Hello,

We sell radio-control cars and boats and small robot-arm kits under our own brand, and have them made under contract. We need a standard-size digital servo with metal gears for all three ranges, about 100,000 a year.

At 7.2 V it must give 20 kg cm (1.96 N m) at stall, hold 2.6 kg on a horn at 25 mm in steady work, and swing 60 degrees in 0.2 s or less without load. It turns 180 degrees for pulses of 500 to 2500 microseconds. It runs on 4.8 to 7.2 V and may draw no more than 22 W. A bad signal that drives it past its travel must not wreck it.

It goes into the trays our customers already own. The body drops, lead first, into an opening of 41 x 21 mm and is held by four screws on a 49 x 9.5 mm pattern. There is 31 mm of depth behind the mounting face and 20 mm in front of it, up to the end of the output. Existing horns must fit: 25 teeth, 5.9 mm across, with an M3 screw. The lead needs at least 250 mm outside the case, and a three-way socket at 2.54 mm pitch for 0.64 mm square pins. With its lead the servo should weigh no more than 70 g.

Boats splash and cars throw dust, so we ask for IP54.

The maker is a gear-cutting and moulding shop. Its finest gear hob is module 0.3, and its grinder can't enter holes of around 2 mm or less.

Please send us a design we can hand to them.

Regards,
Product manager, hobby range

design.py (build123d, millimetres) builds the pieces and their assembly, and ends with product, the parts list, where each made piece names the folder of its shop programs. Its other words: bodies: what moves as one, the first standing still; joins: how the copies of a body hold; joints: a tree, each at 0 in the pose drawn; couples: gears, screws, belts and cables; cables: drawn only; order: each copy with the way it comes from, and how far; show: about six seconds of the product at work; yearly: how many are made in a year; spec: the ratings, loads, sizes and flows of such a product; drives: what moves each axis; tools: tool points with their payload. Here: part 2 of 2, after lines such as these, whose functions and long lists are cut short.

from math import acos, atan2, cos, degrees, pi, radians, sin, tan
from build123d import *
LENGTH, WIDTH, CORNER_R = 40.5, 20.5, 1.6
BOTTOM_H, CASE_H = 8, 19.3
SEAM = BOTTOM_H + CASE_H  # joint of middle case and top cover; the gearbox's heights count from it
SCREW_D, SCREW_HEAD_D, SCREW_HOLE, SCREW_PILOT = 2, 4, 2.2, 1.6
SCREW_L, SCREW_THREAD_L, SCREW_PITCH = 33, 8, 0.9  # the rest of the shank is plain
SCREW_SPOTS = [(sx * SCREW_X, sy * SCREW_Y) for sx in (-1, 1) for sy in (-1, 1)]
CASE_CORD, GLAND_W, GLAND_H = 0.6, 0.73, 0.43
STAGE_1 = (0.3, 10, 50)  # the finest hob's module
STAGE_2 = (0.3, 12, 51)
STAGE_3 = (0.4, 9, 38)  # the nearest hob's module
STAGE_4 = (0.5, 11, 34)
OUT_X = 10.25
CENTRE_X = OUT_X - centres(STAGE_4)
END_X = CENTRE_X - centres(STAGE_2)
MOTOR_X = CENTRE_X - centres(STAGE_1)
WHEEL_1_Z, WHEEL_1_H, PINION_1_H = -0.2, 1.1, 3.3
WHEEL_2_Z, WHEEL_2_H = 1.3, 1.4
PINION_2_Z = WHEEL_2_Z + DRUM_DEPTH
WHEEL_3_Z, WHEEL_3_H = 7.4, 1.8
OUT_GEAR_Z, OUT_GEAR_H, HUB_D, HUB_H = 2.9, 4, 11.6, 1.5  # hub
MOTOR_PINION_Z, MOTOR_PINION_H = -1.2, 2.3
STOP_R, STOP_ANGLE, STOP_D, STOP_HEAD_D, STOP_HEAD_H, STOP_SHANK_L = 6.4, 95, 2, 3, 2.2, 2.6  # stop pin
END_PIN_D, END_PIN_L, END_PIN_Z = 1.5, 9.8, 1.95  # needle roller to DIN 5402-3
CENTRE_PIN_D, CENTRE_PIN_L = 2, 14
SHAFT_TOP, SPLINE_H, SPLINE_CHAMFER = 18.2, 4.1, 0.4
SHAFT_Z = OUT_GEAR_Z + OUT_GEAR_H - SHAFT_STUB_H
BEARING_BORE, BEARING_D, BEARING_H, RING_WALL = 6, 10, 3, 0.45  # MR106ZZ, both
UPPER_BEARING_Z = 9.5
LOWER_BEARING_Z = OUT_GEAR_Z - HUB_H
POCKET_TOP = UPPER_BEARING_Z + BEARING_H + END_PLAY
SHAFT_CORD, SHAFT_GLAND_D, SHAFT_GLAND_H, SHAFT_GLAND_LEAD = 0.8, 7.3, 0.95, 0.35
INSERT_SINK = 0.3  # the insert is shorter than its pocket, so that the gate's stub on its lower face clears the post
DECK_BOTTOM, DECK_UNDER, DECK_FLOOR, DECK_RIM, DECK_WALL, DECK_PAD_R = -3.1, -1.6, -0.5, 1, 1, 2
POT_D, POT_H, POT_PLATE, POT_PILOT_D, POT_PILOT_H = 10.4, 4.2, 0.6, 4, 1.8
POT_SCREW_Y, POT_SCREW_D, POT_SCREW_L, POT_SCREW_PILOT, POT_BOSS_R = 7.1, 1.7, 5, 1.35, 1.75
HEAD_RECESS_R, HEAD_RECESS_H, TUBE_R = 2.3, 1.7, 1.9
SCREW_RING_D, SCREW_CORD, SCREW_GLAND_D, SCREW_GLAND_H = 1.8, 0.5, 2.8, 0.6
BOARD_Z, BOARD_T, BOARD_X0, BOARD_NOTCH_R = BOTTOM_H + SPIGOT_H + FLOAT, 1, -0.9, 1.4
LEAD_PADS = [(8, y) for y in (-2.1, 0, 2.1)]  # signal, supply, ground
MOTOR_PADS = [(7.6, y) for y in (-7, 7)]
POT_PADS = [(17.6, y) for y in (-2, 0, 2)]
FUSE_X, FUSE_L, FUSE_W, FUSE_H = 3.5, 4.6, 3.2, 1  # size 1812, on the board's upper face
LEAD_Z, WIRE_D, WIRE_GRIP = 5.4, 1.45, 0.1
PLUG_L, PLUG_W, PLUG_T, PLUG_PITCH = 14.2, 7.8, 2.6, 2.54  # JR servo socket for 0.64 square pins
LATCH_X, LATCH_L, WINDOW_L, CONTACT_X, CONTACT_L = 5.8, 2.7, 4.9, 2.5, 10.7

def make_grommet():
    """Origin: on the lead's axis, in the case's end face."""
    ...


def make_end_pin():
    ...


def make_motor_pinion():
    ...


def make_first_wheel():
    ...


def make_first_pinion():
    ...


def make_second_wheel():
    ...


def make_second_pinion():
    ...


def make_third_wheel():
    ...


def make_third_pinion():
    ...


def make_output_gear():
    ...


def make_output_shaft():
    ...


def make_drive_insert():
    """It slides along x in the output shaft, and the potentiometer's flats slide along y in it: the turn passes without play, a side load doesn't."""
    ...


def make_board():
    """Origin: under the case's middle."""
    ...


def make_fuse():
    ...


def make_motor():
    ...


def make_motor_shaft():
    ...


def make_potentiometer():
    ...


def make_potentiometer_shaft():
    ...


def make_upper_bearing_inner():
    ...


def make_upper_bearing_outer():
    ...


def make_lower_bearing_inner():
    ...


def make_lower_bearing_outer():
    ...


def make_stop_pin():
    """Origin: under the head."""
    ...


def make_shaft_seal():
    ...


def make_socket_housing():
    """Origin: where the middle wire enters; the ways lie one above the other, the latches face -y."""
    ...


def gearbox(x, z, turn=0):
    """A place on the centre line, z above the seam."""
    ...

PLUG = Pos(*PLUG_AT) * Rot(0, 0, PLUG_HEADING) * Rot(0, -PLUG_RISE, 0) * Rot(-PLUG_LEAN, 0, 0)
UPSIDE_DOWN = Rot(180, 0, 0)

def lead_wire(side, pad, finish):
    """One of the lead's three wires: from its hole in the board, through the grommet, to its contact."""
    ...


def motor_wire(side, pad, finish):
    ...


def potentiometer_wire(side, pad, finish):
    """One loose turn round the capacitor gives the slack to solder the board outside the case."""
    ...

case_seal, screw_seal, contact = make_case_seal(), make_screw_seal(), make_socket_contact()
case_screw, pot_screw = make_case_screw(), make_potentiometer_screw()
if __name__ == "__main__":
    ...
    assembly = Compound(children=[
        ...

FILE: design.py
        gearbox(END_X, END_PIN_Z) * make_end_pin(),  # End pin-1
        gearbox(MOTOR_X, DECK_BOTTOM) * make_motor(),  # Motor-1
        gearbox(MOTOR_X, DECK_BOTTOM) * make_motor_shaft(),  # Motor shaft-1
        gearbox(MOTOR_X, MOTOR_PINION_Z) * make_motor_pinion(),  # Motor pinion-1
        gearbox(CENTRE_X, WHEEL_1_Z, 180 / STAGE_1[2]) * make_first_wheel(),  # First wheel-1
        gearbox(CENTRE_X, WHEEL_1_Z) * make_first_pinion(),  # First pinion-1
        gearbox(END_X, WHEEL_2_Z, 180 / STAGE_2[2]) * make_second_wheel(),  # Second wheel-1
        gearbox(END_X, PINION_2_Z, 180 / STAGE_3[1]) * make_second_pinion(),  # Second pinion-1
        gearbox(CENTRE_X, WHEEL_3_Z + WHEEL_3_H) * UPSIDE_DOWN * make_third_wheel(),  # Third wheel-1
        gearbox(CENTRE_X, WHEEL_3_Z + WHEEL_3_H, 180 / STAGE_4[1]) * UPSIDE_DOWN * make_third_pinion(),  # Third pinion-1
        gearbox(OUT_X, OUT_GEAR_Z) * make_output_gear(),  # Output gear-1
        gearbox(OUT_X, SHAFT_Z) * make_output_shaft(),  # Output shaft-1
        gearbox(OUT_X + STOP_R, OUT_GEAR_Z + OUT_GEAR_H) * make_stop_pin(),  # Stop pin-1
        gearbox(OUT_X, SHAFT_Z + INSERT_SINK) * make_drive_insert(),  # Drive insert-1
        gearbox(OUT_X, UPPER_BEARING_Z) * make_upper_bearing_inner(),  # Upper bearing inner-1
        gearbox(OUT_X, UPPER_BEARING_Z) * make_upper_bearing_outer(),  # Upper bearing outer-1
        gearbox(OUT_X, LOWER_BEARING_Z) * make_lower_bearing_inner(),  # Lower bearing inner-1
        gearbox(OUT_X, LOWER_BEARING_Z) * make_lower_bearing_outer(),  # Lower bearing outer-1
        gearbox(OUT_X, POCKET_TOP + SHAFT_GLAND_H - SHAFT_CORD / 2) * make_shaft_seal(),  # Shaft seal-1
        gearbox(OUT_X, DECK_BOTTOM) * make_potentiometer(),  # Potentiometer-1
        gearbox(OUT_X, DECK_BOTTOM) * make_potentiometer_shaft(),  # Potentiometer shaft-1
        *[Pos(OUT_X, y, SEAM + DECK_BOTTOM - POT_PLATE) * UPSIDE_DOWN * pot_screw for y in (-POT_SCREW_Y, POT_SCREW_Y)],  # Potentiometer screw
        Pos(0, 0, BOARD_Z) * make_board(),  # Board-1
        Pos(FUSE_X, 0, BOARD_Z + BOARD_T) * make_fuse(),  # Fuse-1
        *[Pos(0, 0, z) * case_seal for z in (SEAM + GLAND_H / 2, BOTTOM_H - GLAND_H / 2)],  # Case seal
        Pos(LENGTH / 2, 0, LEAD_Z) * make_grommet(),  # Grommet-1
        *[Pos(x, y, HEAD_RECESS_H + SCREW_GLAND_H / 2) * screw_seal for x, y in SCREW_SPOTS],  # Screw seal
        *[Pos(x, y, HEAD_RECESS_H) * UPSIDE_DOWN * case_screw for x, y in SCREW_SPOTS],  # Case screw
        PLUG * make_socket_housing(),  # Socket housing-1
        *[PLUG * Pos(CONTACT_X, 0, k * PLUG_PITCH) * contact for k in (1, 0, -1)],  # Socket contact
    ])

BLACK = "#2b2d31 plastic"
MOTOR = "brushed DC motor 17 x 20, three-pole, knurled shaft 1.5, 7.2 V, 16000 rpm, 3 A and 12 mN m at stall"
POT = "servo potentiometer 5k linear, 220 degrees, flatted shaft 2"
BEARING = "ball bearing MR106ZZ 6 x 10 x 3"
GEAR_STEEL = "case-hardening steel 16MnCr5"
UP, DOWN = [0, 0, 1], [0, 0, -1]


def made(folder, material, finish):
    return {"folder": folder, "material": material, "finish": finish}


def spindle(name, x):
    return {"name": name, "type": "hinge", "on": "case", "moves": name, "at": [x, 0, SEAM], "axis": UP}


def mesh(follows, drive, stage, pinion_copy, wheel_copy):
    return {"follows": follows, "drive": drive, "ratio": -stage[2] / stage[1], "between": [pinion_copy, wheel_copy]}


def put(way, travel, *copies):
    return {"put": list(copies), "from": way, "travel": travel}


def copies(name, count):
    return [f"{name}-{k + 1}" for k in range(count)]


product = {
    "name": "Metal gear digital servo, 20 kg cm",
    "yearly": 100000,
    "pieces": {
        "Middle case": made("middle_case", "aluminium 6063-T6", "#d8352f anodised aluminium"),
        "Top cover": made("top_cover", "PA6-GF30", BLACK),
        "Bottom cover": made("bottom_cover", "PA6-GF30", BLACK),
        "Gear deck": made("gear_deck", "PA6-GF30", BLACK),
        "Label": made("label", "PET", "#ee4a44 plastic"),
        "Grommet": made("grommet", "rubber NBR", "black rubber"),
        "Pin bush": made("pin_bush", "brass C360", "brass"),
        "Deck bush": made("deck_bush", "brass C360", "brass"),
        "Motor pinion": made("motor_pinion", "brass C360", "brass"),
        "First wheel": made("first_wheel", "free-cutting steel 11SMnPb30", "steel"),
        "First pinion": made("first_pinion", GEAR_STEEL, "steel"),
        "Second wheel": made("second_wheel", "free-cutting steel 11SMnPb30", "steel"),
        "Second pinion": made("second_pinion", GEAR_STEEL, "steel"),
        "Third wheel": made("third_wheel", GEAR_STEEL, "steel"),
        "Third pinion": made("third_pinion", GEAR_STEEL, "steel"),
        "Output gear": made("output_gear", GEAR_STEEL, "steel"),
        "Output shaft": made("output_shaft", "brass C360", "brass"),
        "Stop pin": made("stop_pin", "alloy steel 42CrMo4", "steel"),
        "Drive insert": made("drive_insert", "acetal (POM)", "white plastic"),
        "Board": made("board", "FR4", "green"),
        "Fuse": {"bought": "resettable fuse, size 1812, holds 1.1 A and trips at 2.2 A at 23 degrees, 16 V, at most 0.21 ohm", "material": "FR4", "finish": BLACK, "grams": 0.04},
        "Motor": {"bought": MOTOR, "material": "steel", "finish": "zinc steel", "grams": 16},
        "Motor shaft": {"bought": MOTOR, "material": "steel", "finish": "steel", "grams": 0.35},
        "Potentiometer": {"bought": POT, "material": "PBT-GF30", "finish": "#2f6b4a plastic", "grams": 1},
        "Potentiometer shaft": {"bought": POT, "material": "steel", "finish": "steel", "grams": 0.3},
        "Centre pin": {"bought": f"hardened dowel pin {CENTRE_PIN_D} m6 x {CENTRE_PIN_L}, steel, ISO 8734", "material": "hardened steel, 60 HRC", "finish": "ground steel", "grams": 0.35},
        "End pin": {"bought": f"hardened, ground pin: needle roller {END_PIN_D} x {END_PIN_L}, DIN 5402-3", "material": "bearing steel 100Cr6", "finish": "steel", "grams": 0.14},
        "Upper bearing inner": {"bought": BEARING, "material": "bearing steel 100Cr6", "finish": "steel", "grams": 0.2},
        "Upper bearing outer": {"bought": BEARING, "material": "bearing steel 100Cr6", "finish": "steel", "grams": 0.5},
        "Lower bearing inner": {"bought": BEARING, "material": "bearing steel 100Cr6", "finish": "steel", "grams": 0.2},
        "Lower bearing outer": {"bought": BEARING, "material": "bearing steel 100Cr6", "finish": "steel", "grams": 0.5},
        "Case screw": {"bought": f"pan head tapping screw for plastics {SCREW_D} x {SCREW_L}, cross recess, head {SCREW_HEAD_D}, thread {SCREW_THREAD_L} long",
                       "material": "steel", "finish": "blackened steel", "grams": 0.9,
                       "threads": [{"male": True, "d": SCREW_D, "pitch": -SCREW_PITCH, "from": [0, 0, SCREW_THREAD_L - SCREW_L], "to": [0, 0, -SCREW_L]}]},
        "Potentiometer screw": {"bought": f"TAPPING {POT_SCREW_D}x{POT_SCREW_L}"},
        "Case seal": {"bought": "O-ring 34 x 0.6, NBR, stretched round the spigot", "material": "rubber NBR", "finish": "black rubber", "grams": 0.04},
        "Shaft seal": {"bought": f"ORING {BEARING_BORE}x{SHAFT_CORD}", "material": "rubber NBR"},
        "Screw seal": {"bought": f"ORING {SCREW_RING_D}x{SCREW_CORD}", "material": "rubber NBR"},
        "Socket housing": {"bought": "JR servo socket housing, 3 ways at 2.54", "material": "PA6", "finish": BLACK, "grams": 0.2},
        "Socket contact": {"bought": "crimp socket contact for 0.64 square pins, 22 AWG, 3 A", "material": "phosphor bronze", "finish": "tin", "grams": 0.07},
    },
    "bodies": {
        "case": ["Middle case-1"],
        "output": ["Output gear-1", "Output shaft-1", "Stop pin-1", "Drive insert-1", "Upper bearing inner-1", "Lower bearing outer-1", "Potentiometer shaft-1"],
        "third gear": ["Third wheel-1", "Third pinion-1"],
        "second gear": ["Second wheel-1", "Second pinion-1"],
        "first gear": ["First wheel-1", "First pinion-1"],
        "rotor": ["Motor shaft-1", "Motor pinion-1"],
    },
    "joins": [
        ["Motor-1", "Middle case-1", "glue"],
        ["Fuse-1", "Board-1", "glue"],  # soldered
        ["Label-1", "Top cover-1", "glue"],
        ["Deck bush-1", "Gear deck-1", "press"],
        ["Pin bush-1", "Top cover-1", "press"],
        ["Centre pin-1", "Deck bush-1", "press"],
        ["End pin-1", "Gear deck-1", "press"],
        ["Lower bearing inner-1", "Gear deck-1", "press"],
        ["Motor pinion-1", "Motor shaft-1", "press"],
        ["First pinion-1", "First wheel-1", "press"],
        ["Second pinion-1", "Second wheel-1", "press"],
        ["Third pinion-1", "Third wheel-1", "press"],
        ["Output shaft-1", "Output gear-1", "press"],
        ["Stop pin-1", "Output gear-1", "glue"],  # anaerobic retaining compound; the cover's bearing boss also keeps the pin in
        ["Drive insert-1", "Output shaft-1", "press"],
        ["Potentiometer shaft-1", "Drive insert-1", "press"],
        *[[contact, "Socket housing-1", "snap"] for contact in copies("Socket contact", 3)],
    ],
    "joints": [
        {**spindle("output", OUT_X), "range": [-90, 90]},  # the controller's range; the stop pin meets its blocks 5 degrees further on
        spindle("third gear", CENTRE_X),
        spindle("second gear", END_X),
        spindle("first gear", CENTRE_X),
        spindle("rotor", MOTOR_X),
    ],
    "couples": [
        mesh("third gear", "output", STAGE_4, "Third pinion-1", "Output gear-1"),
        mesh("second gear", "third gear", STAGE_3, "Second pinion-1", "Third wheel-1"),
        mesh("first gear", "second gear", STAGE_2, "First pinion-1", "Second wheel-1"),
        mesh("rotor", "first gear", STAGE_1, "Motor pinion-1", "First wheel-1"),
    ],
    # 12 mN m x 277 x 0.67 for four meshes, their pins and the seal gives 2.2 N m, or 2.05 with the fuse's 0.21 ohm; 16000 rpm / 277 gives 346 degrees a second, 60 in 0.17 s
    "drives": [{"joint": "output", "by": ["Motor-1", "Motor shaft-1"], "rated": 0.64, "peak": 1.96, "speed": 346, "brake": False}],
    "tools": [{"on": "Output shaft-1", "at": [OUT_X, 0, SEAM + SHAFT_TOP], "payload_kg": 2.6}],
    # Supply rail: 4.8 to 7.2 V from the receiver or battery, 3 A at stall, by the red and brown wires to J1; through the resettable fuse F1 it feeds the bridge and the regulator.
    # Logic rail: 3.3 V, 10 mA, from the regulator U2; it feeds the controller U1 and the potentiometer.
    # Motor: driven by the H-bridge Q1 to Q4, through two wires from J2. Each of the four switches has a line of its own:
    # the controller keeps a dead time in each leg, and shorts the motor through both low sides to stop it before it reverses.
    # Potentiometer: three wires to J3; its wiper goes to the controller's analogue input.
    # Command: pulses of 500 to 2500 microseconds on the orange wire. There is no holding brake and no stop input: cutting the supply stops the drive.
    # The controller's program, with its position loop and stall cut-off, is loaded at TP1 and is not part of this design
    "cables": [
        *map(lead_wire, (1, 0, -1), LEAD_PADS, ("#fca23f rubber", "#e5333a rubber", "#68363a rubber")),
        *map(motor_wire, (-1, 1), MOTOR_PADS, ("red rubber", "black rubber")),
        *map(potentiometer_wire, (-1, 0, 1), POT_PADS, ("red rubber", "white rubber", "black rubber")),
    ],
    # The deck is held down in its recess while the motor is bonded. The potentiometer is set to the middle of its track, flats along y,
    # before the output goes on with its stop pin toward the lead; the last degrees are trimmed in the controller at the final test.
    # Teeth and pins get a moly grease before the top cover goes on, and the case screws are tightened to 0.08 N m above the torque that forms their threads.
    # The lead is threaded through the grommet, and all eight wires are soldered, before the board goes in;
    "order": [
        {"put": ["Middle case-1"]},
        {"group": "first gear", "steps": [{"put": ["First wheel-1"]}, put(UP, 4, "First pinion-1")]},
        {"group": "deck", "steps": [
            {"put": ["Gear deck-1"]},
            put(UP, 6, "Deck bush-1"),
            put(UP, 6, "Centre pin-1", "End pin-1"),
            put(UP, 14, "@first gear"),
            put(UP, 5, "Lower bearing inner-1", "Lower bearing outer-1"),  # pressed by its inner ring, with an anvil under the post
            put(DOWN, 14, "Potentiometer-1", "Potentiometer shaft-1"),
            put(DOWN, 8, *copies("Potentiometer screw", 2))]},
        put(UP, 14, "@deck"),
        {"group": "motor", "steps": [{"put": ["Motor-1", "Motor shaft-1"]}, put(UP, 5, "Motor pinion-1")]},
        put(DOWN, 24, "@motor"),
        {"group": "second gear", "steps": [{"put": ["Second wheel-1"]}, put(UP, 6, "Second pinion-1")]},
        put(UP, 12, "@second gear"),
        {"group": "output", "steps": [
            {"put": ["Output gear-1"]},
            put(UP, 5, "Output shaft-1"),
            put(UP, 14, "Stop pin-1"),
            put(DOWN, 8, "Drive insert-1")]},
        put(UP, 12, "@output"),
        {"group": "third gear", "steps": [{"put": ["Third wheel-1"]}, put(DOWN, 6, "Third pinion-1")]},
        put(UP, 22, "@third gear"),
        put(UP, 10, "Upper bearing inner-1", "Upper bearing outer-1"),
        put(UP, 8, "Shaft seal-1"),
        put(UP, 20, "Case seal-1"),
        {"group": "top", "steps": [{"put": ["Top cover-1"]}, put(DOWN, 13, "Pin bush-1")]},
        put(UP, 20, "@top"),
        {"group": "board", "steps": [{"put": ["Board-1"]}, put(UP, 3, "Fuse-1")]},
        put(DOWN, 10, "@board"),
        {"group": "bottom", "steps": [{"put": ["Bottom cover-1"]}, put(UP, 8, "Grommet-1"), put(UP, 4, "Case seal-2")]},
        put(DOWN, 10, "@bottom"),
        put(DOWN, 4, *copies("Screw seal", 4)),
        put(DOWN, 36, *copies("Case screw", 4)),
        put(UP, 3, "Label-1"),
        {"group": "socket", "steps": [{"put": ["Socket housing-1"]}, put(list(-PLUG.x_axis.direction), 15, *copies("Socket contact", 3))]},
        put(UP, 10, "@socket"),
    ],
    "show": [
        {"move": {"output": 90}, "seconds": 1.2},
        {"move": {"output": -90}, "seconds": 2},
        {"move": {"output": 45}, "seconds": 1.5},
        {"move": {"output": 0}, "seconds": 1.3},
    ],
    "spec": {
        "grams": 60,
        "volts": 7.2,
        "watts": 22,
        "ip": 54,
        "mates": [["Output shaft-1", "M3"]],
        "loads": [{"joint": "output", "newton_metres": 1.96}],
    },
}
